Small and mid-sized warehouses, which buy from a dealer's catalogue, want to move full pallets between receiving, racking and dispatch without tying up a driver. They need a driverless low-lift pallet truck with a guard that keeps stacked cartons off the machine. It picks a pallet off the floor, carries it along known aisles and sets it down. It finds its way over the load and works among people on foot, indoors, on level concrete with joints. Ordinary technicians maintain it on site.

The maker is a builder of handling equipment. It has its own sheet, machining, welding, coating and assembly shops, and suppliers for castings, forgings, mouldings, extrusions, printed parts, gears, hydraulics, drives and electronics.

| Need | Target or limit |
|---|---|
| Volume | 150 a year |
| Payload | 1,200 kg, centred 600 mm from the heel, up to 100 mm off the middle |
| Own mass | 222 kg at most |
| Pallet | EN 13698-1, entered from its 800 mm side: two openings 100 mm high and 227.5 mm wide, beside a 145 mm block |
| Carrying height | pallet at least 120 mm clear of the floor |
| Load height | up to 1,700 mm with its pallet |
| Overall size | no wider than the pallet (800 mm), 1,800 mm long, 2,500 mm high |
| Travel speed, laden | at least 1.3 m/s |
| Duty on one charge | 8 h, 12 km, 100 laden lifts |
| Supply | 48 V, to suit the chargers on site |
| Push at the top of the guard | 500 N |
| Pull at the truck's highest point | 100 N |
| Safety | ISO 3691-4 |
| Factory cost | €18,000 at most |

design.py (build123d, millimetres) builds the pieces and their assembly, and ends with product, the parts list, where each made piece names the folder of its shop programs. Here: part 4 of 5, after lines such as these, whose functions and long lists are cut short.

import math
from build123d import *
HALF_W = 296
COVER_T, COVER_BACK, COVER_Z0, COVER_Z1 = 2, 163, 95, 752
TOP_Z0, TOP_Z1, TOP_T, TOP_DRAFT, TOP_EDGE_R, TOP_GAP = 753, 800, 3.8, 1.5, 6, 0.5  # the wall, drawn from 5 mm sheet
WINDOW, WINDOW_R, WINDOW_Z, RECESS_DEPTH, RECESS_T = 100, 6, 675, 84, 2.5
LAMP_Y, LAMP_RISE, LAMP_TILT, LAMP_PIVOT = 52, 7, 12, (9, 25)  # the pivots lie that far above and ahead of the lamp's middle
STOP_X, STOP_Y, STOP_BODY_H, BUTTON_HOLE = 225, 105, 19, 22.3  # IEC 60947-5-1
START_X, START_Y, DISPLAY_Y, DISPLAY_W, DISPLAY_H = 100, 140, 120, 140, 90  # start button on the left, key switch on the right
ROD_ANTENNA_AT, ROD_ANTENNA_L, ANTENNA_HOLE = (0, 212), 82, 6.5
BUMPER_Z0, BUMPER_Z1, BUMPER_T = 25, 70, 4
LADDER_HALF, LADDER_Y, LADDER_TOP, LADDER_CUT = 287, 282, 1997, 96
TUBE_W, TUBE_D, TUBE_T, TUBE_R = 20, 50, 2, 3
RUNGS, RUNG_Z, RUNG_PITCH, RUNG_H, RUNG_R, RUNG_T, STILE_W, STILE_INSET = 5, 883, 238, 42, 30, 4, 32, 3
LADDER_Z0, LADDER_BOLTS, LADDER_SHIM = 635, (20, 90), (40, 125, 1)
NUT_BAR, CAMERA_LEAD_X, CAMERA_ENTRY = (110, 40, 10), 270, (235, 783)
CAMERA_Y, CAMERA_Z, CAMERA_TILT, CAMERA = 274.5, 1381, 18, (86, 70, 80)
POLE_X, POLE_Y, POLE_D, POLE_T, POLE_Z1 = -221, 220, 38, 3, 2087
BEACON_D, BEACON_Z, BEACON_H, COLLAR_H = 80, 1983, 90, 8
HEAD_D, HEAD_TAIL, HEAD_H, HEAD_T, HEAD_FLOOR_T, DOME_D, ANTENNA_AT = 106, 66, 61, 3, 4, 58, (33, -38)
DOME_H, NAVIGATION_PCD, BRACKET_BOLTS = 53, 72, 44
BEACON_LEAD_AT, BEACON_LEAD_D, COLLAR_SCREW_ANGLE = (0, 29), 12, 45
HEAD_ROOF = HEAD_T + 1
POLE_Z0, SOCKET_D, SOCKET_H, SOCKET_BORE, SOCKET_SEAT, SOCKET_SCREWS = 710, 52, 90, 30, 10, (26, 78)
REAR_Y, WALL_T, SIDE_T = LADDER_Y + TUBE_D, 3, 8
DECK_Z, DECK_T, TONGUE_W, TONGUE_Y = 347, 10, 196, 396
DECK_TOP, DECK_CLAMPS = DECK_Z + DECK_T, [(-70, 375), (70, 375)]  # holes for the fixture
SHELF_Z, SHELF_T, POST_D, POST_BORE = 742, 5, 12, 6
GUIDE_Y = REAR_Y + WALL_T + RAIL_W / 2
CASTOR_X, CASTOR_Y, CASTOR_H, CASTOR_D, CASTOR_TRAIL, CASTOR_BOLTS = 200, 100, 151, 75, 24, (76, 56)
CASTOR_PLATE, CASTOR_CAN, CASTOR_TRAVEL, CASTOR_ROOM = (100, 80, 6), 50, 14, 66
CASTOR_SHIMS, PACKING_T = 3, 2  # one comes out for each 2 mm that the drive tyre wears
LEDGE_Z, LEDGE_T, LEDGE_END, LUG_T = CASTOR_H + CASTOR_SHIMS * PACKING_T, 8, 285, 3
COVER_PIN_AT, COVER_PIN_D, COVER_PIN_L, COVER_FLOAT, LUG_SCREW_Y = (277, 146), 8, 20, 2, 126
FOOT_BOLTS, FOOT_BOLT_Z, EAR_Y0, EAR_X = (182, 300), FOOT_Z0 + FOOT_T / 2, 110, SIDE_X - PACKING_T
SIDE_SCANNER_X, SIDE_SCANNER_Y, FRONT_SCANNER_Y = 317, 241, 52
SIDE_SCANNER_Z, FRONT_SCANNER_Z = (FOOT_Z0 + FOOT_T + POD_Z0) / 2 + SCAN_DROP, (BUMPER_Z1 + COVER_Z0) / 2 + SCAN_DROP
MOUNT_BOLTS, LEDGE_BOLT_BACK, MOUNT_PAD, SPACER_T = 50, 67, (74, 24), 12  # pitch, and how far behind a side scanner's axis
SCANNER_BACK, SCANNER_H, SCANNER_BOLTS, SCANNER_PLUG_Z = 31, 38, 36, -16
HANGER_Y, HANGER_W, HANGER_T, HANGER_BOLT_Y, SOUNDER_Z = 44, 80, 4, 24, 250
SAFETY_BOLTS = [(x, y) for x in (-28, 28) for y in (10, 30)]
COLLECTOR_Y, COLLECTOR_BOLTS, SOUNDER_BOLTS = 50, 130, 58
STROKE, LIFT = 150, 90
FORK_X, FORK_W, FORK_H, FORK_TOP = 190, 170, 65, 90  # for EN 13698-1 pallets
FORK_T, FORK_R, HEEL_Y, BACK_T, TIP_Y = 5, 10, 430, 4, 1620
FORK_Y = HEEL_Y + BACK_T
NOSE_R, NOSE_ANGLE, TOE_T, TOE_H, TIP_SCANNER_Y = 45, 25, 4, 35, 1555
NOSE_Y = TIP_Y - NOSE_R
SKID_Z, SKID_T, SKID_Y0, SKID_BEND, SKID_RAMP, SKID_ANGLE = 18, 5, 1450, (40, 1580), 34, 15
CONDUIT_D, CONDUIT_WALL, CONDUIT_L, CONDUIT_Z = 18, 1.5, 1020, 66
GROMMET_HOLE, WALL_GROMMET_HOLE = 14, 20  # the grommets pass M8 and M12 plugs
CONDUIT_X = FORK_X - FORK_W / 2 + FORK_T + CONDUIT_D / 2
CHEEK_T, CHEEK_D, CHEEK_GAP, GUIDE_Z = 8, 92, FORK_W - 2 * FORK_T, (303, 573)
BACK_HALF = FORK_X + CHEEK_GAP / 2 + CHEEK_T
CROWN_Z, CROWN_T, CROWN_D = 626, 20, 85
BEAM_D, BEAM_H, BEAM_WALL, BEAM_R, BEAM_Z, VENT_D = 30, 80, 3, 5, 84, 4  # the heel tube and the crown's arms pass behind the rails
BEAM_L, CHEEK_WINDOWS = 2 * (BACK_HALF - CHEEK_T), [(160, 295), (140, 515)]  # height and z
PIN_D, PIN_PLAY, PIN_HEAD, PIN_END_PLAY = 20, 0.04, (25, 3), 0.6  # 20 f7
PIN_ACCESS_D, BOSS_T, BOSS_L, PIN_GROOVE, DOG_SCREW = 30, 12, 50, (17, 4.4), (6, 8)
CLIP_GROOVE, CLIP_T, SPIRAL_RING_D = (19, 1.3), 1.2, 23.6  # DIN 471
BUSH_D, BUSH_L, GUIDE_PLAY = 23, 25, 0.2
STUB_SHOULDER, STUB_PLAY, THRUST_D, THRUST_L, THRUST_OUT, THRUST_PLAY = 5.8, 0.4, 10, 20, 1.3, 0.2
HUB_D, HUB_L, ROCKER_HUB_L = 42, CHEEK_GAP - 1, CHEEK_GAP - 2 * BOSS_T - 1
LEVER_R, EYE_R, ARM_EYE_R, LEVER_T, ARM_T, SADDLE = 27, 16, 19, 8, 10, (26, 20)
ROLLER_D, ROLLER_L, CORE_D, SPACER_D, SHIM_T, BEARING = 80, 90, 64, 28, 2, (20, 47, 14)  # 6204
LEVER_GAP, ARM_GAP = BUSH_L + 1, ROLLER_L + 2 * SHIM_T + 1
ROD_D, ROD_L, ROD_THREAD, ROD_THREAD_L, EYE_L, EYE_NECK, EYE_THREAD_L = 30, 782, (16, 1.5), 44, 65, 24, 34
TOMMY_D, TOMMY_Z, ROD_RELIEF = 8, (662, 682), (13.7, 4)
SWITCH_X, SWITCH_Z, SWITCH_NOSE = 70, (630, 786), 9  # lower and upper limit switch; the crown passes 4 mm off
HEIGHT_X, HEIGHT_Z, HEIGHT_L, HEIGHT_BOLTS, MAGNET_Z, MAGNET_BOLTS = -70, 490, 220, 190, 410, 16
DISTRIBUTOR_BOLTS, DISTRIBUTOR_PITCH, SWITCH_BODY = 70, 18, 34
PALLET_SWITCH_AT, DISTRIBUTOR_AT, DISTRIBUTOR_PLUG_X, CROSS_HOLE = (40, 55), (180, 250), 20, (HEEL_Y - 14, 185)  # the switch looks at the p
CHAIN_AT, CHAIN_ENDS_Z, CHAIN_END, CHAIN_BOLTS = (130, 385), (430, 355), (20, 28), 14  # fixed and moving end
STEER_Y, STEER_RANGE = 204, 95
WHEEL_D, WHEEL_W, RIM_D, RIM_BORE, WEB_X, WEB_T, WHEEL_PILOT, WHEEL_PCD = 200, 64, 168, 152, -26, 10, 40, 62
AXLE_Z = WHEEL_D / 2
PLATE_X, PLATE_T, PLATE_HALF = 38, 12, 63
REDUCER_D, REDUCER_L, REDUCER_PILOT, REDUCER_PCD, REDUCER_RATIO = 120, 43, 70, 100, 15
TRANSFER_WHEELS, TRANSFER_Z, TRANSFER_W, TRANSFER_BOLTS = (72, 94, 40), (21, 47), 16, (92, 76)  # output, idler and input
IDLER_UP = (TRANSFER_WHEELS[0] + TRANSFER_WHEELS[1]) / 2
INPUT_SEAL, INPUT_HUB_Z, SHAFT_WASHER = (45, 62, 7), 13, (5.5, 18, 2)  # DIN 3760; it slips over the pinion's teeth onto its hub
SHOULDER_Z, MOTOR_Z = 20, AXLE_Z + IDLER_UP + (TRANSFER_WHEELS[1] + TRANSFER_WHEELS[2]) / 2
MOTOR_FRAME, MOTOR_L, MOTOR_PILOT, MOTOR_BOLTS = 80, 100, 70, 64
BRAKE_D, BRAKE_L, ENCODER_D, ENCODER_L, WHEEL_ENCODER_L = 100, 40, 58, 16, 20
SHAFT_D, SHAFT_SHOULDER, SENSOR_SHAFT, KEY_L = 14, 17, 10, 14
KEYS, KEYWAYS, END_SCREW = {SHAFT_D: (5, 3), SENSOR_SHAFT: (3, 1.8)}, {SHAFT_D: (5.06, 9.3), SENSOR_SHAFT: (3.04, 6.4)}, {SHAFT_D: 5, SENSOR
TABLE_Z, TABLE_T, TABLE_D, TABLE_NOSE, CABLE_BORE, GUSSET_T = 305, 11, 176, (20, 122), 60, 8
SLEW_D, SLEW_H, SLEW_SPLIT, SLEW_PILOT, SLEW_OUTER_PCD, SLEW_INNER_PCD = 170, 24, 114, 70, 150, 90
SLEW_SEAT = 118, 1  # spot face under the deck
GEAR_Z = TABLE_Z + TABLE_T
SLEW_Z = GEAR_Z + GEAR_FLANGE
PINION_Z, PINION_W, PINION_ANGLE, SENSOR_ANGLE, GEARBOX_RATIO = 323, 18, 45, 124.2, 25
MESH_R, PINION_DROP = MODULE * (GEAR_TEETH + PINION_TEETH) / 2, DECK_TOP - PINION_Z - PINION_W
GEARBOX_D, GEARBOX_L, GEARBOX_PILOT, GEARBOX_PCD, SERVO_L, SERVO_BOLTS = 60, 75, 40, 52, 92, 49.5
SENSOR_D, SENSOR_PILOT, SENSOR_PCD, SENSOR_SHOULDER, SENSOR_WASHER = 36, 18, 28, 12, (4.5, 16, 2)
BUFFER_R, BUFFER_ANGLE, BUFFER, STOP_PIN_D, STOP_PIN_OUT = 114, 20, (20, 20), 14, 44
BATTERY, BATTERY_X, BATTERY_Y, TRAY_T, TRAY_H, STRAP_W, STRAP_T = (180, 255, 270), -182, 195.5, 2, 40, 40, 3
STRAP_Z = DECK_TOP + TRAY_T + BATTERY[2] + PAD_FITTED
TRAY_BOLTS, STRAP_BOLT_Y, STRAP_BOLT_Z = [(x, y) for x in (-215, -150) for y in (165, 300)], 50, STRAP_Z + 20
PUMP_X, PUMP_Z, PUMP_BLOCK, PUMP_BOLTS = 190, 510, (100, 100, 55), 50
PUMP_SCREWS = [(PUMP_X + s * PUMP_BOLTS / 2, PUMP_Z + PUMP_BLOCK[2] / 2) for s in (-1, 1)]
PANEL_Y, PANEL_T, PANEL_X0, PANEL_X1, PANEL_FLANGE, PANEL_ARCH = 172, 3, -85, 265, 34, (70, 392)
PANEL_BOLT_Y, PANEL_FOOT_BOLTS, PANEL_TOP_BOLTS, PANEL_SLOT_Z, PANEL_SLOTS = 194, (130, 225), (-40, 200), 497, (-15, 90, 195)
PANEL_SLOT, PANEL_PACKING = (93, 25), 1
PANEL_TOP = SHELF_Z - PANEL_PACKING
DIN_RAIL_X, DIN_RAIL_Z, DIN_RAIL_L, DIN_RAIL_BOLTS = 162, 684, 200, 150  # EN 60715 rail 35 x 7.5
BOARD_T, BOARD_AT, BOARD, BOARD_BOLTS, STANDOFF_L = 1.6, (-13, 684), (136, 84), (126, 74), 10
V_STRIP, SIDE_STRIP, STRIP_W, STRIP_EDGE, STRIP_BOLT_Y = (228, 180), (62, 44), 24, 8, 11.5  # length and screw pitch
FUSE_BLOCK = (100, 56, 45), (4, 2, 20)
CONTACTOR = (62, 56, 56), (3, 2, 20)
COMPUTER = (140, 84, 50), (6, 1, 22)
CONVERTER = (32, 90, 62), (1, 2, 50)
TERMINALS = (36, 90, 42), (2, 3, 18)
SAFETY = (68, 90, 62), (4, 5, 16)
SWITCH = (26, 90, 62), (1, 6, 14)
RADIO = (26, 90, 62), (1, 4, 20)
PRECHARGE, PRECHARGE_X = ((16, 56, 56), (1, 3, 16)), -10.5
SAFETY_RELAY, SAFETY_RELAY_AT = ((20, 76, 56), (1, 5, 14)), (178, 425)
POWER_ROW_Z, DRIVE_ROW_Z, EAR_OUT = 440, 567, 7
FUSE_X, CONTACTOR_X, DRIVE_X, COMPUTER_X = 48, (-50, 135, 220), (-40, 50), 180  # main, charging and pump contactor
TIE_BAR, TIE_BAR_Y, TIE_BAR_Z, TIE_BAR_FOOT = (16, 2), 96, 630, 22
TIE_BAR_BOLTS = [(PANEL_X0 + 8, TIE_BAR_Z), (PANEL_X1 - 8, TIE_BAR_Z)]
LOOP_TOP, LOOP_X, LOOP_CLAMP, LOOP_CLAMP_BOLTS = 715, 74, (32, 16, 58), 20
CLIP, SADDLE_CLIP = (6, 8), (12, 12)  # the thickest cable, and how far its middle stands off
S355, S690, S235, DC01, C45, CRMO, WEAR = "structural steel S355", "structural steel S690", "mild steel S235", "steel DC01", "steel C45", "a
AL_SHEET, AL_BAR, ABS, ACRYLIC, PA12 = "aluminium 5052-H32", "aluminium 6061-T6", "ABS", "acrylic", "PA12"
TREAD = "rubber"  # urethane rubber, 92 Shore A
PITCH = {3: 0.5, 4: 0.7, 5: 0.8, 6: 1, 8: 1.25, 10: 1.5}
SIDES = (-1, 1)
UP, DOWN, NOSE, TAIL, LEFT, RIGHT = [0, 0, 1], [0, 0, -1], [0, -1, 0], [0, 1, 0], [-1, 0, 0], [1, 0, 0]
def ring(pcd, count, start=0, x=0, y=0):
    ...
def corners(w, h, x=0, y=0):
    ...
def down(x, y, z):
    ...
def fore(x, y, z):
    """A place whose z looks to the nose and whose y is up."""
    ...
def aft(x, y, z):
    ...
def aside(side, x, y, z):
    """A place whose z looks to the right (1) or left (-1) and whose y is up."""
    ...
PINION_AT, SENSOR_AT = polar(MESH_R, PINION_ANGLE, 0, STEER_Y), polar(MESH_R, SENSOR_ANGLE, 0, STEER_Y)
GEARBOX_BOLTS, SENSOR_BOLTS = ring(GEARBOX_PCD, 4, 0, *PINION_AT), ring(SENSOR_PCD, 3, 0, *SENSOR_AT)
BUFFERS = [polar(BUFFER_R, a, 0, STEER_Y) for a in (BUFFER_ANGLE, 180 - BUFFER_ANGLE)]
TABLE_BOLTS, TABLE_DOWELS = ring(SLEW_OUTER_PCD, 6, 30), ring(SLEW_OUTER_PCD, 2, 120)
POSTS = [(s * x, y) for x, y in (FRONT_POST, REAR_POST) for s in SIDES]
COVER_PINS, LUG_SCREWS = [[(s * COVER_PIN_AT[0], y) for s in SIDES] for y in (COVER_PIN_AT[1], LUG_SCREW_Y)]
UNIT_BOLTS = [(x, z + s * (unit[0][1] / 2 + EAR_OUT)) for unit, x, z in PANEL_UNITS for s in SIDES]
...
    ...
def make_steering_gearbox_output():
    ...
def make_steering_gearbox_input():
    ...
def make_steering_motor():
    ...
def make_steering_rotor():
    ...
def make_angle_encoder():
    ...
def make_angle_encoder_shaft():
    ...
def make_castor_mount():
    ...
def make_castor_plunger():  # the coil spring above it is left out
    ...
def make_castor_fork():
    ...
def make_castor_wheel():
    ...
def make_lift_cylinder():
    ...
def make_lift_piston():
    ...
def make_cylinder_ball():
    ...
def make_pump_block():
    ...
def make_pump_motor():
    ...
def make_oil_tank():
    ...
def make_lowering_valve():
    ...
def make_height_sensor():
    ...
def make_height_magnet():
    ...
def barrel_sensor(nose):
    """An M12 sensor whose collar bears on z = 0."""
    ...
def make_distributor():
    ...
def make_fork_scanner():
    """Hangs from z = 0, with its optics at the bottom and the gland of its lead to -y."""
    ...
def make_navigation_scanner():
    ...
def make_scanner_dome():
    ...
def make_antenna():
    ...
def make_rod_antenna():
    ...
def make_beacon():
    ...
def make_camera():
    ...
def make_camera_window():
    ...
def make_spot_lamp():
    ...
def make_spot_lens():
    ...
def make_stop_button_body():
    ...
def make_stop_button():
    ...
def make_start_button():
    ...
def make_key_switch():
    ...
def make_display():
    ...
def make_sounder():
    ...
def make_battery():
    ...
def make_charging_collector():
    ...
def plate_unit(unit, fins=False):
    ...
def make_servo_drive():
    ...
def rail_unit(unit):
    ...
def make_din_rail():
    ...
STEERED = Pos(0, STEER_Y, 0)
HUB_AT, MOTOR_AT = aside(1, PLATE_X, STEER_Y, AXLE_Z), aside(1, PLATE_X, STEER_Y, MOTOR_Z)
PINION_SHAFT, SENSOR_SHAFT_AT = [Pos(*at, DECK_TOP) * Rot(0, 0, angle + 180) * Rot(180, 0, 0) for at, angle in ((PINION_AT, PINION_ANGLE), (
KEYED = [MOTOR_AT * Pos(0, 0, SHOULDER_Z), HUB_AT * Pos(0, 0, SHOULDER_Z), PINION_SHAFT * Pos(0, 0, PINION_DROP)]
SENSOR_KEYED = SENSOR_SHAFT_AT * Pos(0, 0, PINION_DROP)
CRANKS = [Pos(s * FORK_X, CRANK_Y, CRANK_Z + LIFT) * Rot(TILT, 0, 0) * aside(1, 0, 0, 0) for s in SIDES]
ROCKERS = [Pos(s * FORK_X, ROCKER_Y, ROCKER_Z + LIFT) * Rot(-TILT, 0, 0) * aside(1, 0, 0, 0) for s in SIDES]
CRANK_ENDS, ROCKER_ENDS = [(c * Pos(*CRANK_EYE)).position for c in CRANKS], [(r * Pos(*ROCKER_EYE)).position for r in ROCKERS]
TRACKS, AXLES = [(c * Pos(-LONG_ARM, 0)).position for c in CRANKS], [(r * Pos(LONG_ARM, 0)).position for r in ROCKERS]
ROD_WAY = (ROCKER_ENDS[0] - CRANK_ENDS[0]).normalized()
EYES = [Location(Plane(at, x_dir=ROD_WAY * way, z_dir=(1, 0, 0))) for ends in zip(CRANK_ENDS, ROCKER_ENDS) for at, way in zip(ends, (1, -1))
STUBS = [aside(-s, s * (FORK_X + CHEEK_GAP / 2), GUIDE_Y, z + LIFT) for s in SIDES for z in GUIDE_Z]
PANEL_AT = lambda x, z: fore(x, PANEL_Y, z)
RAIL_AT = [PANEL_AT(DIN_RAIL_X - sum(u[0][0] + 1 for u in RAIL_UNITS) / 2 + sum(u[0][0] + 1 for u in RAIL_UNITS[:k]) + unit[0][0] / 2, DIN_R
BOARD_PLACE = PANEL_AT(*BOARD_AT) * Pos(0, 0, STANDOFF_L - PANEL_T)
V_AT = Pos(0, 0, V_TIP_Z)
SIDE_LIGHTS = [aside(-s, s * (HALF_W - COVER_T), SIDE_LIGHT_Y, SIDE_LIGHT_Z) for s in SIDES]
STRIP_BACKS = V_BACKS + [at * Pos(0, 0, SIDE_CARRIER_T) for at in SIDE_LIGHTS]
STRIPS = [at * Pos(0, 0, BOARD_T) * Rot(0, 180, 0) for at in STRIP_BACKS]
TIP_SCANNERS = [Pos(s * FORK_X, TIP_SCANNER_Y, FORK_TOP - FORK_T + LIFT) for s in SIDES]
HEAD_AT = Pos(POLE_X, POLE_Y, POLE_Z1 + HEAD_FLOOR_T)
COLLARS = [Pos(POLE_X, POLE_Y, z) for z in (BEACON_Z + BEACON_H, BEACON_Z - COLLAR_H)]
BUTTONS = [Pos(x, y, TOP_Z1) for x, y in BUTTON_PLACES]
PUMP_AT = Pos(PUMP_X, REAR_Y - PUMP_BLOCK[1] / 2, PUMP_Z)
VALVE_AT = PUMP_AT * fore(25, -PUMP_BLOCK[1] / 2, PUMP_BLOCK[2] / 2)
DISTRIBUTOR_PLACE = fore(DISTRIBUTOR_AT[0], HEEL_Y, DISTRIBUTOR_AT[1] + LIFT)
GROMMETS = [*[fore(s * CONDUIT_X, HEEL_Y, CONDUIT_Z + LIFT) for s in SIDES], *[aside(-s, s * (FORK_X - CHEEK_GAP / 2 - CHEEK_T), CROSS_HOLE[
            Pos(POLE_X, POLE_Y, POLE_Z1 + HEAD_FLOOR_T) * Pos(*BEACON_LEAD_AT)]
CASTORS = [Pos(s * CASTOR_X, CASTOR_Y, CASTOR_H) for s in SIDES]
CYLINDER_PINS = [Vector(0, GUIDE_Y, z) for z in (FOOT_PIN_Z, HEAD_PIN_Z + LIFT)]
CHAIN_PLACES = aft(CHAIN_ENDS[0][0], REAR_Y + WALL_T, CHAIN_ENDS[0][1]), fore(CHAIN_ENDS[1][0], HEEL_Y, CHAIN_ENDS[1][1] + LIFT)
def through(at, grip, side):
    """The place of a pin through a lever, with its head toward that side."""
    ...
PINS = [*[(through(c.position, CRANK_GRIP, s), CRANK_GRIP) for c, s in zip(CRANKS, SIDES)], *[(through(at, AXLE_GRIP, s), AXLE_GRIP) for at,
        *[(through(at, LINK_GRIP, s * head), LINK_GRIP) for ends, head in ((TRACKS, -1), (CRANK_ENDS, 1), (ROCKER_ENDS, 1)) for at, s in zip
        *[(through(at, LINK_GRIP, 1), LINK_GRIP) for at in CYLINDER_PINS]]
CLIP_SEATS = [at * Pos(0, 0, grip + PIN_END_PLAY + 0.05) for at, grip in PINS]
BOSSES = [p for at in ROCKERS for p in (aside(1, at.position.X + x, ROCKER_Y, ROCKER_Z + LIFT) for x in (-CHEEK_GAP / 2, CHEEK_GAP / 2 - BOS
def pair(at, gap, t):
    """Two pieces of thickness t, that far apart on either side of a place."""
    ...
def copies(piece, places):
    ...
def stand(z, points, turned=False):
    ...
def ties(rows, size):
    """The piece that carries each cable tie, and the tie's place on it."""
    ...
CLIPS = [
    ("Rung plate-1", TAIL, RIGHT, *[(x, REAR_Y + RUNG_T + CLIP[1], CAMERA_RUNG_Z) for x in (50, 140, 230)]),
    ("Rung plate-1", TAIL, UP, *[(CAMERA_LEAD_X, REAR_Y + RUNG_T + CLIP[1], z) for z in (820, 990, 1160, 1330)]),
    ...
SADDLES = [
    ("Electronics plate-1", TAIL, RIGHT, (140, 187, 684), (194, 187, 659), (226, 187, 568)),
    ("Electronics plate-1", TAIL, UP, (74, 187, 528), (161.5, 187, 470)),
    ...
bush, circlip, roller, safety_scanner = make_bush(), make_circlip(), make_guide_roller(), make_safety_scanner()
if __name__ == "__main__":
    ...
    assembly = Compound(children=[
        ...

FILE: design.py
        *copies(make_bumper_ear(), [aside(1, x, EAR_Y0, FOOT_BOLT_Z) for x in (-EAR_X, EAR_X - SIDE_T)]),  # Bumper ear
        *copies(make_bumper_shim(), [aside(s, s * EAR_X, sum(FOOT_BOLTS) / 2, FOOT_BOLT_Z) for s in SIDES]),  # Bumper shim
        *copies(cap_screw(10, 35), [aside(-s, s * (EAR_X - SIDE_T), y, FOOT_BOLT_Z) for s in SIDES for y in FOOT_BOLTS]),  # Bumper screw
        Pos(0, COLLECTOR_Y, BUMPER_Z1 - BUMPER_T) * make_charging_collector(),  # Charging collector-1
        *copies(button_screw(4, 12), [Pos(s * COLLECTOR_BOLTS / 2, COLLECTOR_Y, BUMPER_Z1) for s in SIDES]),  # Collector screw
        Pos(0, HANGER_Y, FRONT_SCANNER_Z) * make_scanner_hanger(),  # Scanner hanger-1
        *copies(clinch_nut(6), [down(s * MOUNT_BOLTS / 2, HANGER_BOLT_Y, DECK_Z - PACKING_T - HANGER_T) for s in SIDES]),  # Hanger nut
        *copies(cap_screw(6, 25), [Pos(s * MOUNT_BOLTS / 2, HANGER_BOLT_Y, DECK_TOP) for s in SIDES]),  # Hanger screw
        Pos(0, FRONT_SCANNER_Y, FRONT_SCANNER_Z) * safety_scanner,  # Front scanner-1
        *copies(cap_screw(5, 12), [Pos(x, y + FRONT_SCANNER_Y, FRONT_SCANNER_Z + HANGER_T) for x, y in SAFETY_BOLTS]),  # Front scanner screw
        fore(0, HANGER_Y, SOUNDER_Z) * make_sounder(),  # Sounder-1
        *copies(clinch_nut(4), [aft(s * SOUNDER_BOLTS / 2, HANGER_Y + HANGER_T, SOUNDER_Z) for s in SIDES]),  # Sounder nut
        *copies(cap_screw(4, 10), [fore(s * SOUNDER_BOLTS / 2, HANGER_Y - 3, SOUNDER_Z) for s in SIDES]),  # Sounder screw
        *copies(make_castor_shim(), [at * Pos(0, 0, k * PACKING_T) for at in CASTORS for k in range(CASTOR_SHIMS)]),  # Castor shim
        *copies(make_castor_mount(), CASTORS),  # Castor mount
        *copies(make_castor_plunger(), CASTORS),  # Castor plunger
        *copies(make_castor_fork(), CASTORS),  # Castor fork
        *copies(make_castor_wheel(), [aside(1, s * CASTOR_X - 15, CASTOR_Y + CASTOR_TRAIL, CASTOR_D / 2) for s in SIDES]),  # Castor wheel

        *copies(cap_screw(8, 20), [at * down(x, y, -CASTOR_PLATE[2]) for at in CASTORS for x, y in corners(*CASTOR_BOLTS)]),  # Castor screw

        STEERED * Pos(0, 0, TABLE_Z) * make_turntable(),  # Turntable-1
        HUB_AT * make_wheel_plate(),  # Wheel plate-1
        *copies(make_gusset(), [STEERED * fore(PLATE_X, y, TABLE_Z) for y in (GUSSET_T + 3 - PLATE_HALF, PLATE_HALF - 3)]),  # Gusset
        STEERED * Pos(0, 0, GEAR_Z) * make_ring_gear(),  # Ring gear-1
        *copies(dowel(16), [STEERED * at for at in stand(TABLE_Z, TABLE_DOWELS)]),  # Dowel
        STEERED * Pos(0, 0, SLEW_Z) * make_slewing_outer_ring(),  # Slewing outer ring-1
        STEERED * Pos(0, 0, SLEW_Z) * make_slewing_inner_ring(),  # Slewing inner ring-1
        *copies(cap_screw(8, 35), [STEERED * at for at in stand(TABLE_Z, TABLE_BOLTS, True)]),  # Turntable screw
        *copies(cap_screw(8, 25), stand(DECK_TOP, ring(SLEW_INNER_PCD, 6, 0, 0, STEER_Y))),  # Slewing screw
        HUB_AT * make_wheel_reducer(),  # Wheel reducer-1
        HUB_AT * make_wheel_reducer_output(),  # Wheel reducer output-1
        HUB_AT * make_wheel_reducer_input(),  # Wheel reducer input-1
        HUB_AT * Pos(0, 0, -REDUCER_L) * washer(80, 100, 7),  # Hub seal-1
        *copies(cap_screw(8, 25), [HUB_AT * at for at in stand(PLATE_T, ring(REDUCER_PCD, 6))]),  # Reducer screw
        aside(1, -WHEEL_W / 2, STEER_Y, AXLE_Z) * make_wheel_hub(),  # Wheel hub-1
        aside(1, -WHEEL_W / 2, STEER_Y, AXLE_Z) * make_tyre(),  # Tyre-1
        *copies(cap_screw(8, 25), [HUB_AT * at for at in stand(WEB_X - PLATE_X, ring(WHEEL_PCD, 6), True)]),  # Wheel screw
        MOTOR_AT * make_traction_motor(),  # Traction motor-1
        MOTOR_AT * make_traction_rotor(),  # Traction rotor-1
        MOTOR_AT * down(0, 0, -MOTOR_L) * make_traction_brake(),  # Traction brake-1
        MOTOR_AT * down(0, 0, -MOTOR_L - BRAKE_L) * make_traction_encoder(),  # Traction encoder-1
        *copies(cap_screw(6, 20), [MOTOR_AT * at for at in stand(PLATE_T, corners(MOTOR_BOLTS, MOTOR_BOLTS))]),  # Motor screw
        HUB_AT * make_transfer_case(),  # Transfer case-1
        MOTOR_AT * make_transfer_input(),  # Transfer input-1
        MOTOR_AT * Pos(0, 0, INPUT_HUB_Z) * washer(*INPUT_SEAL),  # Transfer seal-1
        HUB_AT * Pos(0, IDLER_UP) * make_transfer_idler(),  # Transfer idler-1
        HUB_AT * make_transfer_output(),  # Transfer output-1
        HUB_AT * Pos(0, 0, TRANSFER_Z[1]) * make_wheel_encoder(),  # Wheel encoder-1
        *copies(cap_screw(6, 45), [HUB_AT * at for at in stand(TRANSFER_Z[1], TRANSFER_SCREWS)]),  # Transfer screw
        KEYED[2] * make_steering_pinion(),  # Steering pinion-1
        *copies(parallel_key(SHAFT_D), [at * key_place(SHAFT_D) for at in KEYED]),  # Key
        *copies(washer(*SHAFT_WASHER), [KEYED[k] * Pos(0, 0, PINION_W) for k in (2, 0)]),  # Shaft washer
        KEYED[2] * Pos(0, 0, PINION_W + SHAFT_WASHER[2]) * cap_screw(5, 12),  # Shaft screw-1
        KEYED[0] * Pos(0, 0, PINION_W + SHAFT_WASHER[2]) * button_screw(5, 12),  # Motor shaft screw-1
        Pos(*PINION_AT, DECK_TOP) * make_steering_gearbox(),  # Steering gearbox-1
        PINION_SHAFT * make_steering_gearbox_output(),  # Steering gearbox output-1
        Pos(*PINION_AT, DECK_TOP) * make_steering_gearbox_input(),  # Steering gearbox input-1
        *copies(cap_screw(5, 20), stand(DECK_Z, GEARBOX_BOLTS, True)),  # Gearbox screw
        Pos(*PINION_AT, DECK_TOP + GEARBOX_L) * make_steering_motor(),  # Steering motor-1
        Pos(*PINION_AT, DECK_TOP + GEARBOX_L) * make_steering_rotor(),  # Steering rotor-1
        *copies(cap_screw(4, 16), stand(DECK_TOP + GEARBOX_L + 7, corners(SERVO_BOLTS, SERVO_BOLTS, *PINION_AT))),  # Steering motor screw
        Pos(*SENSOR_AT, DECK_TOP) * make_angle_encoder(),  # Angle encoder-1
        SENSOR_SHAFT_AT * make_angle_encoder_shaft(),  # Angle encoder shaft-1
        *copies(cap_screw(3, 16), stand(DECK_Z, SENSOR_BOLTS, True)),  # Encoder screw
        SENSOR_KEYED * make_encoder_pinion(),  # Encoder pinion-1
        SENSOR_KEYED * key_place(SENSOR_SHAFT) * parallel_key(SENSOR_SHAFT),  # Encoder key-1
        SENSOR_KEYED * Pos(0, 0, PINION_W) * washer(*SENSOR_WASHER),  # Encoder washer-1
        SENSOR_KEYED * Pos(0, 0, PINION_W + SENSOR_WASHER[2]) * cap_screw(4, 12),  # Encoder shaft screw-1
        *copies(washer(STOP_PIN_D - 1, *BUFFER), stand(DECK_Z - STOP_PIN_OUT, BUFFERS)),  # Steering buffer

        *copies(make_cylinder_lug(), [p for at in CYLINDER_PINS for p in pair(aside(1, *at), LEVER_GAP, LEVER_T)]),  # Cylinder lug
        Pos(CYLINDER_PINS[0]) * make_lift_cylinder(),  # Lift cylinder-1
        Pos(CYLINDER_PINS[1]) * make_lift_piston(),  # Lift piston-1
        *copies(make_cylinder_ball(), [aside(1, *at) for at in CYLINDER_PINS]),  # Cylinder ball
        PUMP_AT * make_pump_block(),  # Pump block-1
        PUMP_AT * Pos(0, 0, PUMP_BLOCK[2]) * make_pump_motor(),  # Pump motor-1
        PUMP_AT * down(0, 0, 0) * make_oil_tank(),  # Oil tank-1
        VALVE_AT * make_lowering_valve(),  # Lowering valve-1
        *copies(button_screw(8, 16), [aft(x, REAR_Y + WALL_T, z) for x, z in PUMP_SCREWS]),  # Pump screw
        aft(HEIGHT_X, REAR_Y + WALL_T, HEIGHT_Z) * make_height_sensor(),  # Height sensor-1
        *copies(cap_screw(4, 10), [fore(HEIGHT_X, REAR_Y, HEIGHT_Z + s * HEIGHT_BOLTS / 2) for s in SIDES]),  # Height sensor screw
        *copies(barrel_sensor(SWITCH_NOSE), [fore(SWITCH_X, REAR_Y, z) for z in SWITCH_Z]),  # Limit switch
        *copies(nut(12, 18, 6), [aft(SWITCH_X, REAR_Y + WALL_T, z) for z in SWITCH_Z]),  # Switch nut
        *copies(grommet(WALL_GROMMET_HOLE), [aft(x, REAR_Y + WALL_T, z) for x, z in (CHAIN_AT, CAMERA_ENTRY)]),  # Wall grommet
        *copies(make_chain_end(), CHAIN_PLACES),  # Chain end
        *copies(cap_screw(4, 12), [fore(x, REAR_Y, z) for x, z in chain_bolts(0)]),  # Chain screw
        *copies(countersunk_screw(4, 12), [aft(x, FORK_Y, z + LIFT) for x, z in chain_bolts(1)]),  # Fork back screw
        *copies(grommet(GROMMET_HOLE), GROMMETS),  # Grommet
        *copies(grommet(CONDUIT_D - 2 * CONDUIT_WALL, CONDUIT_WALL), [aft(s * CONDUIT_X, FORK_Y + CONDUIT_L, CONDUIT_Z + LIFT) for s in SIDES]),  # Conduit grommet
        fore(0, FORK_Y, LIFT) * make_fork_back(),  # Fork back-1
        *copies(make_fork(), [Pos(s * FORK_X, FORK_Y, FORK_TOP + LIFT) for s in SIDES]),  # Fork
        *copies(make_toe_guard(), [Pos(s * FORK_X, NOSE_Y, FORK_TOP - FORK_T - TOE_H + LIFT) for s in SIDES]),  # Toe guard
        *copies(make_skid(), [Pos(s * FORK_X, SKID_Y0, SKID_Z + LIFT) for s in SIDES]),  # Skid
        *copies(make_fork_boss(), BOSSES),  # Fork boss
        *copies(make_conduit(), [aft(s * CONDUIT_X, FORK_Y, CONDUIT_Z + LIFT) for s in SIDES]),  # Conduit
        *copies(make_outer_cheek(), [aside(1, x, HEEL_Y, LIFT) for x in (-BACK_HALF, BACK_HALF - CHEEK_T)]),  # Outer cheek
        *copies(make_inner_cheek(), [aside(1, x, HEEL_Y, LIFT) for x in (CHEEK_GAP / 2 - FORK_X, FORK_X - CHEEK_GAP / 2 - CHEEK_T)]),  # Inner cheek
        Pos(0, HEEL_Y, CROWN_Z + LIFT) * make_crown_plate(),  # Crown plate-1
        aside(1, -BEAM_L / 2, HEEL_Y - BEAM_D / 2, BEAM_Z + BEAM_H / 2 + LIFT) * make_heel_tube(),  # Heel tube-1
        *copies(make_guide_stub(), STUBS),  # Guide stub
        *copies(roller, [at * Pos(0, 0, STUB_SHOULDER + STUB_PLAY / 2) for at in STUBS] + [aside(1, at.X - BUSH_L / 2, at.Y, at.Z) for at in TRACKS]),  # Guide roller
        *copies(bush, [at * Pos(0, 0, STUB_SHOULDER + STUB_PLAY / 2) for at in STUBS] + [aside(1, at.X - BUSH_L / 2, at.Y, at.Z) for at in TRACKS]),  # Roller bush
        *copies(circlip, [at * Pos(0, 0, STUB_SHOULDER + BUSH_L + STUB_PLAY + 0.05) for at in STUBS]),  # Stub circlip
        *copies(set_screw(THRUST_D, THRUST_L), [at * down(0, 0, STUB_L + THRUST_OUT - THRUST_L) for at in STUBS]),  # Thrust screw
        *copies(make_lever_hub(), [at * Pos(0, 0, -HUB_L / 2) for at in CRANKS]),  # Lever hub
        *copies(make_rocker_hub(), [at * Pos(0, 0, -ROCKER_HUB_L / 2) for at in ROCKERS]),  # Rocker hub
        *copies(bush, [p for levers, length in ((CRANKS, HUB_L), (ROCKERS, ROCKER_HUB_L)) for at in levers for p in pair(at, length - 2 * BUSH_L, BUSH_L)]),  # Hub bush
        *copies(make_crank_cheek(), [p for at in CRANKS for p in pair(at, LEVER_GAP, LEVER_T)]),  # Crank cheek
        *copies(make_rocker_lug(), [p for at in ROCKERS for p in pair(at, LEVER_GAP, LEVER_T)]),  # Rocker lug
        *copies(make_rocker_arm(), [p for at in ROCKERS for p in pair(at, ARM_GAP, ARM_T)]),  # Rocker arm
        *copies(make_crank_pin(), [at for at, grip in PINS[:2]]),  # Crank pin
        *copies(make_rocker_pin(), [through(at.position, ROCKER_PIN_L, s) for at, s in zip(ROCKERS, SIDES)]),  # Rocker pin
        *copies(make_dog_screw(), [at * fore(0, -PIN_GROOVE[0] / 2 - DOG_SCREW[1], BOSS_T / 2) for at in BOSSES]),  # Pin set screw
        *copies(make_roller_axle(), [at for at, grip in PINS[2:4]]),  # Roller axle
        *copies(make_link_pin(), [at for at, grip in PINS[4:]]),  # Link pin
        *copies(circlip, CLIP_SEATS[:4]),  # Pin circlip
        *copies(washer(CLIP_GROOVE[0], SPIRAL_RING_D, CLIP_T), CLIP_SEATS[4:]),  # Spiral ring
        *copies(make_push_rod(), [Location(Plane((a + b - ROD_WAY * ROD_L) / 2, x_dir=(1, 0, 0), z_dir=ROD_WAY)) for a, b in zip(CRANK_ENDS, ROCKER_ENDS)]),  # Push rod
        *copies(make_rod_eye(), EYES[::2]),  # Rod eye
        *copies(make_left_hand_eye(), EYES[1::2]),  # Left hand eye
        *copies(bush, [at * Pos(0, 0, -BUSH_L / 2) for at in EYES]),  # Eye bush
        *copies(nut(ROD_THREAD[0], 24, 8), [at * aside(1, EYE_L, 0, 0) * Rot(0, 0, 90) for at in EYES[::2]]),  # Rod nut
        *copies(nut(ROD_THREAD[0], 24, 8), [at * aside(1, EYE_L, 0, 0) * Rot(0, 0, 90) for at in EYES[1::2]]),  # Left hand nut
        *copies(make_roller_core(), [aside(1, at.X - ROLLER_L / 2, at.Y, at.Z) for at in AXLES]),  # Roller core
        *copies(make_roller_tread(), [aside(1, at.X - ROLLER_L / 2, at.Y, at.Z) for at in AXLES]),  # Roller tread
        *copies(make_bearing_spacer(), [aside(1, at.X - ROLLER_L / 2 + BEARING[2], at.Y, at.Z) for at in AXLES]),  # Bearing spacer
        *copies(washer(29.2, BEARING[1], BEARING[2]), [p for at in AXLES for p in pair(aside(1, *at), ROLLER_L - 2 * BEARING[2], BEARING[2])]),  # Bearing outer ring
        *copies(washer(BEARING[0], 28.6, BEARING[2]), [p for at in AXLES for p in pair(aside(1, *at), ROLLER_L - 2 * BEARING[2], BEARING[2])]),  # Bearing inner ring
        *copies(washer(PIN_D + 0.1, 28, SHIM_T), [p for at in AXLES for p in pair(aside(1, *at), ROLLER_L, SHIM_T)]),  # Roller shim
        *copies(make_fork_scanner(), TIP_SCANNERS),  # Fork scanner
        *copies(countersunk_screw(4, 12), [at * Pos(s * SCANNER_BOLTS / 2, 0, FORK_T) for at in TIP_SCANNERS for s in SIDES]),  # Fork scanner screw
        fore(PALLET_SWITCH_AT[0], HEEL_Y, PALLET_SWITCH_AT[1] + LIFT) * barrel_sensor(BACK_T),  # Pallet switch-1
        DISTRIBUTOR_PLACE * make_distributor(),  # Distributor-1
        *copies(cap_screw(4, 8), [DISTRIBUTOR_PLACE * Pos(s * DISTRIBUTOR_BOLTS / 2, 0, 4) for s in SIDES]),  # Distributor screw
        aside(1, CHEEK_GAP / 2 + CHEEK_T - FORK_X, GUIDE_Y, MAGNET_Z + LIFT) * make_height_magnet(),  # Height magnet-1
        *copies(cap_screw(4, 16), [aside(-1, CHEEK_GAP / 2 - FORK_X, GUIDE_Y, MAGNET_Z + LIFT + s * MAGNET_BOLTS / 2) for s in SIDES]),  # Magnet screw

        Pos(BATTERY_X, BATTERY_Y, DECK_TOP) * make_battery_tray(),  # Battery tray-1
        *copies(button_screw(4, 10), stand(DECK_TOP + TRAY_T, TRAY_BOLTS)),  # Tray screw
        Pos(BATTERY_X, BATTERY_Y, DECK_TOP + TRAY_T) * make_battery(),  # Battery-1
        Pos(BATTERY_X, BATTERY_Y, DECK_TOP) * make_battery_strap(),  # Battery strap-1
        *copies(make_battery_pad(), [fore(BATTERY_X, REAR_Y, DECK_TOP + BATTERY[2] / 2), down(BATTERY_X, BATTERY_Y, STRAP_Z)]),  # Battery pad
        aft(BATTERY_X, REAR_Y + WALL_T, STRAP_BOLT_Z) * clinch_nut(6),  # Strap nut-1
        *copies(cap_screw(6, 10), [Pos(BATTERY_X, STRAP_BOLT_Y, DECK_TOP + STRAP_T), fore(BATTERY_X, REAR_Y - STRAP_T, STRAP_BOLT_Z)]),  # Strap screw
        Pos(0, PANEL_Y, DECK_TOP) * make_electronics_plate(),  # Electronics plate-1
        *copies(clinch_nut(5), stand(DECK_TOP + PANEL_T, [(x, PANEL_BOLT_Y) for x in PANEL_FOOT_BOLTS]) + stand(PANEL_TOP - PANEL_T, [(x, PANEL_BOLT_Y) for x in PANEL_TOP_BOLTS], True)),  # Plate nut
        *copies(cap_screw(5, 16), stand(DECK_Z, [(x, PANEL_BOLT_Y) for x in PANEL_FOOT_BOLTS], True)),  # Plate screw
        *copies(washer(5.3, 10, PANEL_PACKING), stand(PANEL_TOP, [(x, PANEL_BOLT_Y) for x in PANEL_TOP_BOLTS])),  # Packing washer
        *copies(cap_screw(5, 12), stand(SHELF_Z + SHELF_T, [(x, PANEL_BOLT_Y) for x in PANEL_TOP_BOLTS])),  # Shelf screw
        *copies(make_slot_grommet(), [PANEL_AT(x, PANEL_SLOT_Z) for x in PANEL_SLOTS]),  # Slot grommet
        *copies(clinch_nut(4), [aft(x, PANEL_Y + PANEL_T, z) for x, z in UNIT_BOLTS + RAIL_BOLTS + TIE_BAR_BOLTS]),  # Unit nut
        *copies(cap_screw(4, 10), [PANEL_AT(*at) * Pos(0, 0, 3) for at in UNIT_BOLTS] + [PANEL_AT(*at) * Pos(0, 0, 1) for at in RAIL_BOLTS]),  # Unit screw
        PANEL_AT(FUSE_X, POWER_ROW_Z) * plate_unit(FUSE_BLOCK),  # Fuse block-1
        *copies(plate_unit(CONTACTOR), [PANEL_AT(x, POWER_ROW_Z) for x in CONTACTOR_X]),  # Contactor
        PANEL_AT(PRECHARGE_X, POWER_ROW_Z) * plate_unit(PRECHARGE),  # Precharge unit-1
        PANEL_AT(*SAFETY_RELAY_AT) * plate_unit(SAFETY_RELAY),  # Safety relay-1
        *copies(make_servo_drive(), [PANEL_AT(x, DRIVE_ROW_Z) for x in DRIVE_X]),  # Servo drive
        PANEL_AT(COMPUTER_X, DRIVE_ROW_Z) * plate_unit(COMPUTER, True),  # Computer-1
        PANEL_AT(DIN_RAIL_X, DIN_RAIL_Z) * make_din_rail(),  # Mounting rail-1
        RAIL_AT[0] * rail_unit(CONVERTER),  # Converter-1
        RAIL_AT[1] * rail_unit(TERMINALS),  # Terminal block-1
        RAIL_AT[2] * rail_unit(SAFETY),  # Safety controller-1
        RAIL_AT[3] * rail_unit(SWITCH),  # Network switch-1
        RAIL_AT[4] * rail_unit(RADIO),  # Radio-1
        *copies(washer(3, 4.2, STANDOFF_L), [PANEL_AT(*at) * Pos(0, 0, -PANEL_T) for at in corners(*BOARD_BOLTS, *BOARD_AT)]),  # Standoff
        BOARD_PLACE * make_output_board(),  # Output board-1
        *copies(cap_screw(3, 8), [BOARD_PLACE * at for at in stand(BOARD_T, corners(*BOARD_BOLTS))]),  # Board screw
        aft(LOOP_X, PANEL_Y + PANEL_T, TIE_BAR_Z) * make_loop_clamp(),  # Loop clamp-1
        Pos(0, PANEL_Y, TIE_BAR_Z) * make_tie_bar(),  # Tie bar-1
        *copies(cap_screw(4, 10), [PANEL_AT(LOOP_X + s * LOOP_CLAMP_BOLTS / 2, TIE_BAR_Z) for s in SIDES] + [PANEL_AT(*at) * Pos(0, 0, TIE_BAR[1]) for at in TIE_BAR_BOLTS]),  # Harness screw
        *copies(cable_tie(CLIP), [place for carrier, place in ties(CLIPS, CLIP)]),  # Cable clip
        *copies(cable_tie(SADDLE_CLIP), [place for carrier, place in ties(SADDLES, SADDLE_CLIP)]),  # Cable saddle

        *copies(make_upright(), [Pos(s * UPRIGHT_X, LADDER_Y + TUBE_D / 2, LADDER_Z0) * Rot(0, 0, 90 - 90 * s) for s in SIDES]),  # Upright
        *copies(make_hoop_corner(), [Pos(s * UPRIGHT_X, LADDER_Y + TUBE_D / 2, HOOP_TOP - HOOP_CUT) * Rot(0, 0, 90 - 90 * s) * Rot(0, -2 * MITRE, 0) for s in SIDES]),  # Hoop corner
        Pos(TOP_BAR_L / 2, LADDER_Y + TUBE_D / 2, HOOP_TOP) * Rot(0, -90, 0) * make_top_bar(),  # Top bar-1
        *copies(make_nut_bar(), [Pos(s * (LADDER_HALF - TUBE_T - NUT_BAR[2] / 2), LADDER_Y + TUBE_D / 2, LADDER_Z0) for s in SIDES]),  # Nut bar
        fore(0, REAR_Y + RUNG_T, RUNG_Z) * make_rung_plate(),  # Rung plate-1
        *copies(make_ladder_shim(), [aside(s, s * LADDER_HALF, LADDER_Y + TUBE_D / 2, LADDER_Z0) for s in SIDES]),  # Ladder shim
        *copies(button_screw(10, 25), [aside(s, s * HALF_W, LADDER_Y + TUBE_D / 2, LADDER_Z0 + z) for s in SIDES for z in LADDER_BOLTS]),  # Ladder screw
        Pos(0, REAR_Y, CAMERA_RUNG_Z) * make_camera_bracket(),  # Camera bracket-1
        *copies(clinch_nut(5), [fore(s * BRACKET_BOLTS / 2, REAR_Y - TRAY_T, CAMERA_RUNG_Z) for s in SIDES]),  # Bracket nut
        *copies(button_screw(5, 8), [aft(s * BRACKET_BOLTS / 2, REAR_Y + RUNG_T, CAMERA_RUNG_Z) for s in SIDES]),  # Bracket screw
        CAMERA_AT * make_camera(),  # Camera-1
        CAMERA_AT * fore(0, -CAMERA[2] / 2, -2) * make_camera_window(),  # Camera window-1
        *copies(button_screw(4, 8), [CAMERA_AT * aside(s, s * (CAMERA[0] / 2 + TRAY_T), y, z) for s in SIDES for y, z in CAMERA_BOLTS]),  # Camera screw
        Pos(POLE_X, POLE_Y, POLE_Z0) * Rot(0, 0, 90) * make_pole(),  # Pole-1
        *copies(set_screw(8, 8), [Pos(POLE_X, POLE_Y, POLE_Z0 - SOCKET_SEAT) * Rot(0, 0, turn) * fore(0, -POLE_D / 2 - 8, z) for turn in (0, 90) for z in SOCKET_SCREWS]),  # Pole set screw
        Pos(POLE_X, POLE_Y, POLE_Z1) * make_head_floor(),  # Head floor-1
        HEAD_AT * make_head_shell(),  # Head shell-1

        *copies(tapping_screw(13), [HEAD_AT * at for at in stand(-HEAD_FLOOR_T, HEAD_BOLTS, True)]),  # Head screw
        HEAD_AT * Pos(0, 0, HEAD_H - HEAD_ROOF) * make_navigation_scanner(),  # Navigation scanner-1
        HEAD_AT * Pos(0, 0, HEAD_H - HEAD_ROOF) * make_scanner_dome(),  # Scanner dome-1
        *copies(countersunk_screw(4, 12), [HEAD_AT * at for at in stand(HEAD_H, NAVIGATION_BOLTS)]),  # Navigation scanner screw
        HEAD_AT * Pos(*ANTENNA_AT, -HEAD_FLOOR_T) * make_antenna(),  # Antenna-1
        *copies(nut(6, 10, 3.2), [HEAD_AT * Pos(*ANTENNA_AT, 0), down(*ROD_ANTENNA_AT, TOP_Z1 - TOP_T)]),  # Antenna nut
        *copies(make_beacon_collar(), COLLARS),  # Beacon collar
        *copies(set_screw(4, 20), [at * Rot(0, 0, COLLAR_SCREW_ANGLE) * aft(0, POLE_D / 2 + 20, COLLAR_H / 2) for at in COLLARS]),  # Collar set screw
        Pos(POLE_X, POLE_Y, BEACON_Z) * make_beacon(),  # Beacon-1

        Pos(0, 0, TOP_Z0) * make_top_cover(),  # Top cover-1
        *copies(make_stop_button_body(), BUTTONS[:2]),  # Stop button body
        *copies(make_stop_button(), [at * Pos(0, 0, STOP_BODY_H) for at in BUTTONS[:2]]),  # Stop button
        BUTTONS[2] * make_start_button(),  # Start button-1
        BUTTONS[3] * make_key_switch(),  # Key switch-1
        Pos(*ROD_ANTENNA_AT, TOP_Z1) * make_rod_antenna(),  # Rod antenna-1
        *copies(washer(22, 29, 6), [at * down(0, 0, -TOP_T) for at in BUTTONS]),  # Button nut
        Pos(0, DISPLAY_Y, TOP_Z1) * make_display(),  # Display-1
        *copies(button_screw(5, 60), stand(TOP_Z1, POSTS)),  # Cover screw
        Pos(0, 0, COVER_Z0) * make_front_cover(),  # Front cover-1
        *copies(make_cover_lug(), [Pos(*COVER_PINS[0], SHELF_Z + SHELF_T + LUG_T) * Rot(0, 180, 0), Pos(*COVER_PINS[1], SHELF_Z + SHELF_T)]),  # Cover lug
        *copies(button_screw(5, 10), stand(SHELF_Z + SHELF_T + LUG_T, LUG_SCREWS)),  # Lug screw
        *copies(make_cover_eye(), [Pos(*COVER_PINS[0], LEDGE_Z + LEDGE_T + COVER_FLOAT + LUG_T) * Rot(0, 180, 0), Pos(*COVER_PINS[1], LEDGE_Z + LEDGE_T + COVER_FLOAT)]),  # Cover eye
        V_AT * make_v_diffuser(),  # V diffuser-1
        V_AT * make_left_light_carrier(),  # Left light carrier-1
        V_AT * make_right_light_carrier(),  # Right light carrier-1
        *copies(make_side_diffuser(), [at * Pos(0, 0, -COVER_T) for at in SIDE_LIGHTS]),  # Side diffuser
        *copies(make_side_light_carrier(), SIDE_LIGHTS),  # Side light carrier
        *copies(make_v_light_board(), STRIPS[:2]),  # V light board
        *copies(make_side_light_board(), STRIPS[2:]),  # Side light board
        *copies(tapping_screw(6.5), [at * Pos(s * strip[1] / 2, STRIP_BOLT_Y, BOARD_T) for at, strip in zip(STRIP_BACKS, [V_STRIP] * 2 + [SIDE_STRIP] * 2) for s in SIDES]),  # Strip screw
        Pos(0, 0, WINDOW_Z) * make_lamp_recess(),  # Lamp recess-1
        LAMP_AT * make_spot_lamp(),  # Spot lamp-1
        LAMP_AT * Pos(0, 0, 16) * make_spot_lens(),  # Spot lens-1
        *copies(washer(5.3, 10, 1), [LAMP_AT * aside(s, s * (WINDOW / 2 + RECESS_T), *LAMP_PIVOT) for s in SIDES]),  # Lamp washer
        *copies(button_screw(5, 10), [LAMP_AT * aside(s, s * (WINDOW / 2 + RECESS_T + 1), *LAMP_PIVOT) for s in SIDES]),  # Lamp screw
    ])

    GREY, RED, BLACK, ZINC = "#4e5052 paint", "#e3231e paint", "black plastic", "zinc steel"
    OUT, IN, HANDS = (LEFT, RIGHT), (RIGHT, LEFT), ("left", "right")

    def made(material, finish, *names):
        return {name: {"folder": name.lower().replace(" ", "_"), "material": material, "finish": finish} for name in names}

    def bought(unit, finish, grams, material="steel", **more):
        return {"bought": unit, "finish": finish, "material": material, "grams": grams, **more}

    def tapped(d, depth, *places, pitch=None, male=False):
        """Threads that run that deep along z of each place."""
        places = [p if isinstance(p, Location) else Location(p) for p in places]
        return [{"male": male, "d": d, "pitch": pitch or PITCH[d], "from": list(p.position), "to": list((p * Pos(0, 0, depth)).position)} for p in places]

    def of(name, *numbers):
        return [f"{name}-{n}" for n in numbers]

    def each(name, count):
        return of(name, *range(1, count + 1))

    def half(name, k, count=1):
        """The copies of the left (0) or right (1) side, of that many a side."""
        return of(name, *range(k * count + 1, (k + 1) * count + 1))

    def one(*names):
        return [f"{name}-1" for name in names]

    def put(names, way=None, travel=0, **more):
        return {"put": names, **({"from": list(way), "travel": travel} if way else {}), **more}

    def group(name, *steps):
        return {"group": name, "steps": list(steps)}

    def sides(name, ways, travel, count=1, first=0):
        return [put(half(name, first + k, count), ways[k], travel) for k in (0, 1)]

    def joined(how, first, *others):
        return [[first, other, how] for other in others]

    def hinge(name, on, moves, at, axis=RIGHT, **more):
        return {"name": name, "type": "hinge", "on": on, "moves": moves, "at": list(at), "axis": list(axis), **more}

    def way(place, x=0, y=0, z=1):
        return list((place * Pos(x, y, z)).position - place.position)

    def lever_steps(k, hub, bushes, *plates):
        """Welds a lever and presses in its bushes."""
        return [put(half(hub, k)), *[step for plate in plates for step in sides(plate, OUT, 90, first=2 * k)], *sides("Hub bush", OUT, 30, first=bushes + 2 * k)]

    TIES = [(carrier, f"{name}-{n + 1}", place) for name, rows, size in (("Cable clip", CLIPS, CLIP), ("Cable saddle", SADDLES, SADDLE_CLIP)) for n, (carrier, place) in enumerate(ties(rows, size))]

    def tie_steps(*carriers, between=(0, TIP_Y)):
        return [put([name], way(place), 8) for carrier, name, place in TIES if carrier in carriers and between[0] < place.position.Y < between[1]]

    TRACTION = "traction servo motor 48 V 900 W with encoder, flying leads and spring-applied service brake 8 N m, 24 V 25 W, with hand release and a lead of its own"
    TRANSFER = "offset spur gearbox 1.8:1, grease-packed, hollow output shaft, loose pinion for the motor shaft, with two-channel speed encoder 24 V 1 W, PL d, on its output"
    REDUCER = "planetary wheel reducer 15:1 with output bearings for 675 kg"
    GEARBOX, STEERING = "planetary gearbox 25:1, 40 N m", "steering servo motor 48 V 200 W with encoder"
    SLEWING, CASTOR = "sealed four-point slewing ring 60 x 170 x 26", "sprung swivel castor 75 mm, 150 kg, coil spring with a preload of 300 N and 15 N/mm over 14 mm"
    CYLINDER = "hydraulic cylinder 45 bore, 150 stroke, with a spherical eye at each end, rod seal, wiper, and a hose-burst valve in its port that shuts at 6 l/min"
    PUMP = "hydraulic pump unit 48 V 800 W, 3.4 l/min, with clear tank, check, relief and flow control valves, and lowering valve with hand release"
    ANGLE, STOP = "two-channel multi-turn absolute safety encoder 36 mm 24 V, PL d, with a keyed 10 mm shaft", "emergency stop button 22 mm, two break contacts 24 V"
    NAVIGATION, CAMERA_UNIT, SPOT = "navigation laser scanner 360 degrees, powered by Ethernet 8 W", "3D camera, powered by Ethernet 10 W", "LED warning spot lamp 24 V 6 W"
    SCANNER = bought("safety laser scanner 270 degrees 24 V 6 W, PL d, with a 16 mm window for viewing slots from 22 mm", BLACK, 800, "PC", threads=tapped(5, 10, *stand(0, SAFETY_BOLTS, True)))
    EYE_THREAD = tapped(ROD_THREAD[0], EYE_THREAD_L, aside(-1, EYE_L, 0, 0), pitch=ROD_THREAD[1])
    BUSH = bought("composite bush ISO 3547 20 x 23 x 25", "bronze", 19, "bronze")
    CIRCLIP = bought("circlip DIN 471 20 x 1.2", "blackened steel", 1.3, "spring steel", flexible=True)
    BARREL = tapped(22, 12, down(0, 0, 0), pitch=1.5, male=True)
    shaft_thread = lambda shoulder, d=SHAFT_D: tapped(END_SCREW[d], 13, down(0, 0, shoulder + PINION_W - 0.5))
    STANDARD = {
        "ISO4762 M3x8": ["Board screw"], "ISO4762 M3x16": ["Encoder screw"], "ISO4762 M4x8": ["Distributor screw"], "ISO4762 M4x12": ["Chain screw", "Encoder shaft screw"],
        "ISO4762 M4x10": ["Sounder screw", "Height sensor screw", "Unit screw", "Harness screw"], "ISO4762 M4x16": ["Steering motor screw", "Magnet screw"],
        "ISO4762 M5x12": ["Front scanner screw", "Shaft screw", "Shelf screw"], "ISO4762 M5x16": ["Plate screw"], "ISO4762 M5x20": ["Gearbox screw"],
        "ISO4762 M6x10": ["Strap screw"], "ISO4762 M6x20": ["Motor screw"], "ISO4762 M6x25": ["Hanger screw"], "ISO4762 M6x30": ["Ledge screw"],
        "ISO4762 M6x45": ["Transfer screw"], "ISO4762 M8x20": ["Castor screw"],
        "ISO4762 M8x25": ["Slewing screw", "Reducer screw", "Wheel screw"], "ISO4762 M8x35": ["Turntable screw"], "ISO4762 M10x35": ["Bumper screw"],
        "ISO7380 M4x8": ["Camera screw", "Hatch screw"], "ISO7380 M4x10": ["Tray screw", "Isolator screw", "Service socket screw"], "ISO7380 M4x12": ["Collector screw"], "ISO7380 M5x8": ["Bracket screw"],
        "ISO7380 M5x10": ["Lug screw", "Lamp screw"], "ISO7380 M5x12": ["Motor shaft screw"], "ISO7380 M5x60": ["Cover screw"], "ISO7380 M8x16": ["Pump screw"], "ISO7380 M10x25": ["Ladder screw"],
        "ISO10642 M4x12": ["Fork scanner screw", "Navigation scanner screw", "Fork back screw"], "ISO10642 M5x12": ["Side scanner screw"],
        "ISO4026 M4x20": ["Collar set screw"], "ISO4026 M8x8": ["Pole set screw"], "TAPPING 2.9x6.5": ["Strip screw"], "TAPPING 2.9x13": ["Head screw"],
        "CLINCH M4": ["Sounder nut", "Unit nut", "Side member nut"], "CLINCH M5": ["Plate nut", "Bracket nut"], "CLINCH M6": ["Hanger nut", "Strap nut"], "STANDOFF M3x10": ["Standoff"],
        "ISO4035 M16x1.5": ["Rod nut"], "ISO4035 M12x1": ["Switch nut"], "ISO4035 M6x0.75": ["Antenna nut"],
        "ISO2338 6x12": ["Pole dowel"], "ISO2338 6x16": ["Dowel"], "ISO7089 M5": ["Packing washer", "Lamp washer"], "BEARING 6204": ["Bearing inner ring", "Bearing outer ring"],
    }

    product = {
        "name": "Driverless low-lift pallet truck",
        "yearly": 150,
        "pieces": {
            **made(S355, GREY, "Deck", "Stop pin", "Castor ledge", "Side plate", "Rear wall", "Guide rail", "Foot", "Turntable", "Wheel plate", "Gusset", "Fork back", "Fork", "Toe guard", "Outer cheek",
                   "Inner cheek", "Crown plate", "Heel tube", "Guide stub", "Lever hub", "Rocker arm", "Shelf", "Socket stay", "Rung plate", "Pole",
                   "Rail stay", "Cylinder lug", "Rocker hub", "Fork boss", "Skid"),
            **made(WEAR, GREY, "Track rib"),
            **made(S690, GREY, "Crank cheek", "Rocker lug"),  # S355 would all but yield at the pin eyes
            **made(S355, ZINC, "Scanner hanger", "Scanner bracket", "Scanner spacer"),
            **made(S235, GREY, "Cover pin", "Post", "Pole socket", "Bumper band", "Bumper plate", "Bumper ear", "Conduit", "Riser", "Slot filler", "Upright",
                   "Hoop corner", "Top bar", "Nut bar", "Head floor"),
            **made(DC01, GREY, "Left side member", "Right side member", "Side member cap", "Hatch", "Camera bracket"),
            **made(DC01, ZINC, "Ladder shim", "Bumper shim", "Castor shim", "Scanner shim", "Battery tray", "Battery strap", "Tie bar"),
            **made(CRMO, "steel", "Guide roller", "Crank pin", "Rocker pin", "Roller axle", "Link pin", "Ring gear", "Steering pinion", "Encoder pinion"),
            "Push rod": {"folder": "push_rod", "material": C45, "finish": ZINC,
                         "threads": tapped(ROD_THREAD[0], ROD_THREAD_L - ROD_RELIEF[1], (0, 0, 0), down(0, 0, ROD_L), pitch=ROD_THREAD[1], male=True)},
            "Rod eye": {"folder": "rod_eye", "material": C45, "finish": ZINC, "threads": EYE_THREAD},
            "Left hand eye": {"folder": "left_hand_eye", "material": C45, "finish": ZINC, "threads": EYE_THREAD},
            **made(S355, "steel", "Wheel hub", "Roller core", "Bearing spacer"),
            **made(TREAD, "#d9532b plastic", "Tyre", "Roller tread"),
            **made(AL_SHEET, RED, "Front cover", "Cover lug", "Cover eye"),
            **made(AL_SHEET, "aluminium", "Electronics plate"),
            **made(AL_BAR, GREY, "Beacon collar"),
            **made(ABS, "#5c5e60 plastic", "Top cover"),
            **made(ACRYLIC, "#fff6ee plastic", "V diffuser", "Side diffuser"),
            **made(PA12, "#2b2c2e plastic", "Left light carrier", "Right light carrier", "Side light carrier", "Lamp recess"),
            **made(PA12, "#454749 plastic", "Head shell"),
            **made("FR4", "green", "Output board", "V light board", "Side light board"),
            **{name: {"bought": size} for size, names in STANDARD.items() for name in names},
            "Roller bush": BUSH, "Hub bush": BUSH, "Eye bush": BUSH, "Stub circlip": CIRCLIP, "Pin circlip": CIRCLIP, "Front scanner": SCANNER, "Side scanner": SCANNER,
            "Fork scanner": bought("laser scanner 270 degrees 24 V 4 W, flying lead with M8 plug", BLACK, 160, "PC", threads=tapped(4, 9, *[down(s * SCANNER_BOLTS / 2, 0, 0) for s in SIDES])),
            "Spiral ring": bought("two-turn spiral retaining ring for a DIN 471 groove, 20 x 1.2, wound on without pliers", "steel", 1.4, "spring steel", flexible=True),
            "Left hand nut": bought("thin nut M16 x 1.5, left-hand", ZINC, 20, threads=tapped(ROD_THREAD[0], 8, (0, 0, 0), pitch=ROD_THREAD[1])),
            "Pin set screw": bought("set screw ISO 4028 M6 x 8 with dog point and locking patch", "blackened steel", 1, threads=tapped(DOG_SCREW[0], DOG_SCREW[1] - 2, down(0, 0, 0), male=True)),
            "Grommet": bought("push-in grommet for a 14 mm hole", "black rubber", 0.5, "rubber EPDM"),
            "Wall grommet": bought("push-in grommet for a 20 mm hole", "black rubber", 0.8, "rubber EPDM"),
            "Conduit grommet": bought("push-in grommet for a 15 mm hole", "black rubber", 0.5, "rubber EPDM"),
            "Riser grommet": bought("push-in grommet for a 22 mm hole", "black rubber", 0.9, "rubber EPDM"),
            "Slot grommet": bought("oval grommet for a 93 x 25 slot", "black rubber", 3, "rubber EPDM"),
            "Cable clip": bought("bonded tie mount 16 x 16 with tie, for cables to 6 mm", BLACK, 1, "PA6"),
            "Cable saddle": bought("bonded tie mount 24 x 24 with tie, for cables to 12 mm", BLACK, 2.5, "PA6"),
            "Loop clamp": bought("split strain relief clamp for four cables", BLACK, 32, "PA6", threads=tapped(4, 10, *[(s * LOOP_CLAMP_BOLTS / 2, 0, 0) for s in SIDES])),
            "Chain end": bought("end bracket of the energy chain, split, with strain relief", BLACK, 25, "PA6", threads=tapped(4, 12, *[(0, s * CHAIN_BOLTS / 2, 0) for s in SIDES])),
            "Battery pad": bought("self-adhesive foam pad 100 x 40 x 12", "black rubber", 7, "foam"),
            "Thrust screw": bought("thrust screw M10 x 20 with brass pad and locking patch", "blackened steel", 10, threads=tapped(THRUST_D, THRUST_L, down(0, 0, 0), male=True)),
            "Roller shim": bought("support washer DIN 988 20 x 28 x 2", "steel", 4.5),
            "Key": bought("parallel key DIN 6885 A 5 x 5 x 14", "steel", 2.5),
            "Encoder key": bought("parallel key DIN 6885 A 3 x 3 x 14", "steel", 1),
            "Encoder washer": bought("washer 4.5 x 16 x 2", ZINC, 2.9),
            "Shaft washer": bought("washer DIN 440 M5", ZINC, 3.6),
            "Traction motor": bought(TRACTION, "black paint", 2100, "aluminium", threads=tapped(6, 12, *stand(0, corners(MOTOR_BOLTS, MOTOR_BOLTS), True))),
            "Traction rotor": bought(TRACTION, "steel", 950, threads=shaft_thread(SHOULDER_Z)),
            "Traction brake": bought(TRACTION, "blackened steel", 1700),
            "Traction encoder": bought(TRACTION, BLACK, 120, "aluminium"),
            "Wheel reducer": bought(REDUCER, "steel", 2500, threads=tapped(8, 15, *stand(0, ring(REDUCER_PCD, 6), True))),
            "Wheel reducer output": bought(REDUCER, "steel", 1350, threads=tapped(8, 16, *stand(WEB_X + WEB_T - PLATE_X, ring(WHEEL_PCD, 6)))),
            "Wheel reducer input": bought(REDUCER, "steel", 130, threads=shaft_thread(SHOULDER_Z)),
            "Hub seal": bought("radial shaft seal 80 x 100 x 7", "black rubber", 35, "rubber NBR"),
            "Transfer case": bought(TRANSFER, "aluminium", 900, "aluminium"), "Transfer input": bought(TRANSFER, "steel", 240), "Transfer idler": bought(TRANSFER, "steel", 560),
            "Transfer output": bought(TRANSFER, "steel", 420), "Transfer seal": bought("radial shaft seal 45 x 62 x 7", "black rubber", 15, "rubber NBR"),
            "Wheel encoder": bought(TRANSFER, "#f2c500 plastic", 130, "aluminium"),
            "Slewing outer ring": bought(SLEWING, "steel", 2100, threads=tapped(8, SLEW_H, *stand(0, TABLE_BOLTS))),
            "Slewing inner ring": bought(SLEWING, "steel", 1350, threads=tapped(8, DECK_Z + SLEW_SEAT[1] - SLEW_Z - 1, *stand(1, ring(SLEW_INNER_PCD, 6)))),
            "Steering gearbox": bought(GEARBOX, "aluminium", 750, threads=tapped(5, 11, *stand(0, ring(GEARBOX_PCD, 4))) + tapped(4, 10, *stand(GEARBOX_L, corners(SERVO_BOLTS, SERVO_BOLTS), True))),
            "Steering gearbox output": bought(GEARBOX, "steel", 240, threads=shaft_thread(PINION_DROP)),
            "Steering gearbox input": bought(GEARBOX, "steel", 120),
            "Steering motor": bought(STEERING, "black paint", 750, "aluminium"),
            "Steering rotor": bought(STEERING, "steel", 300),
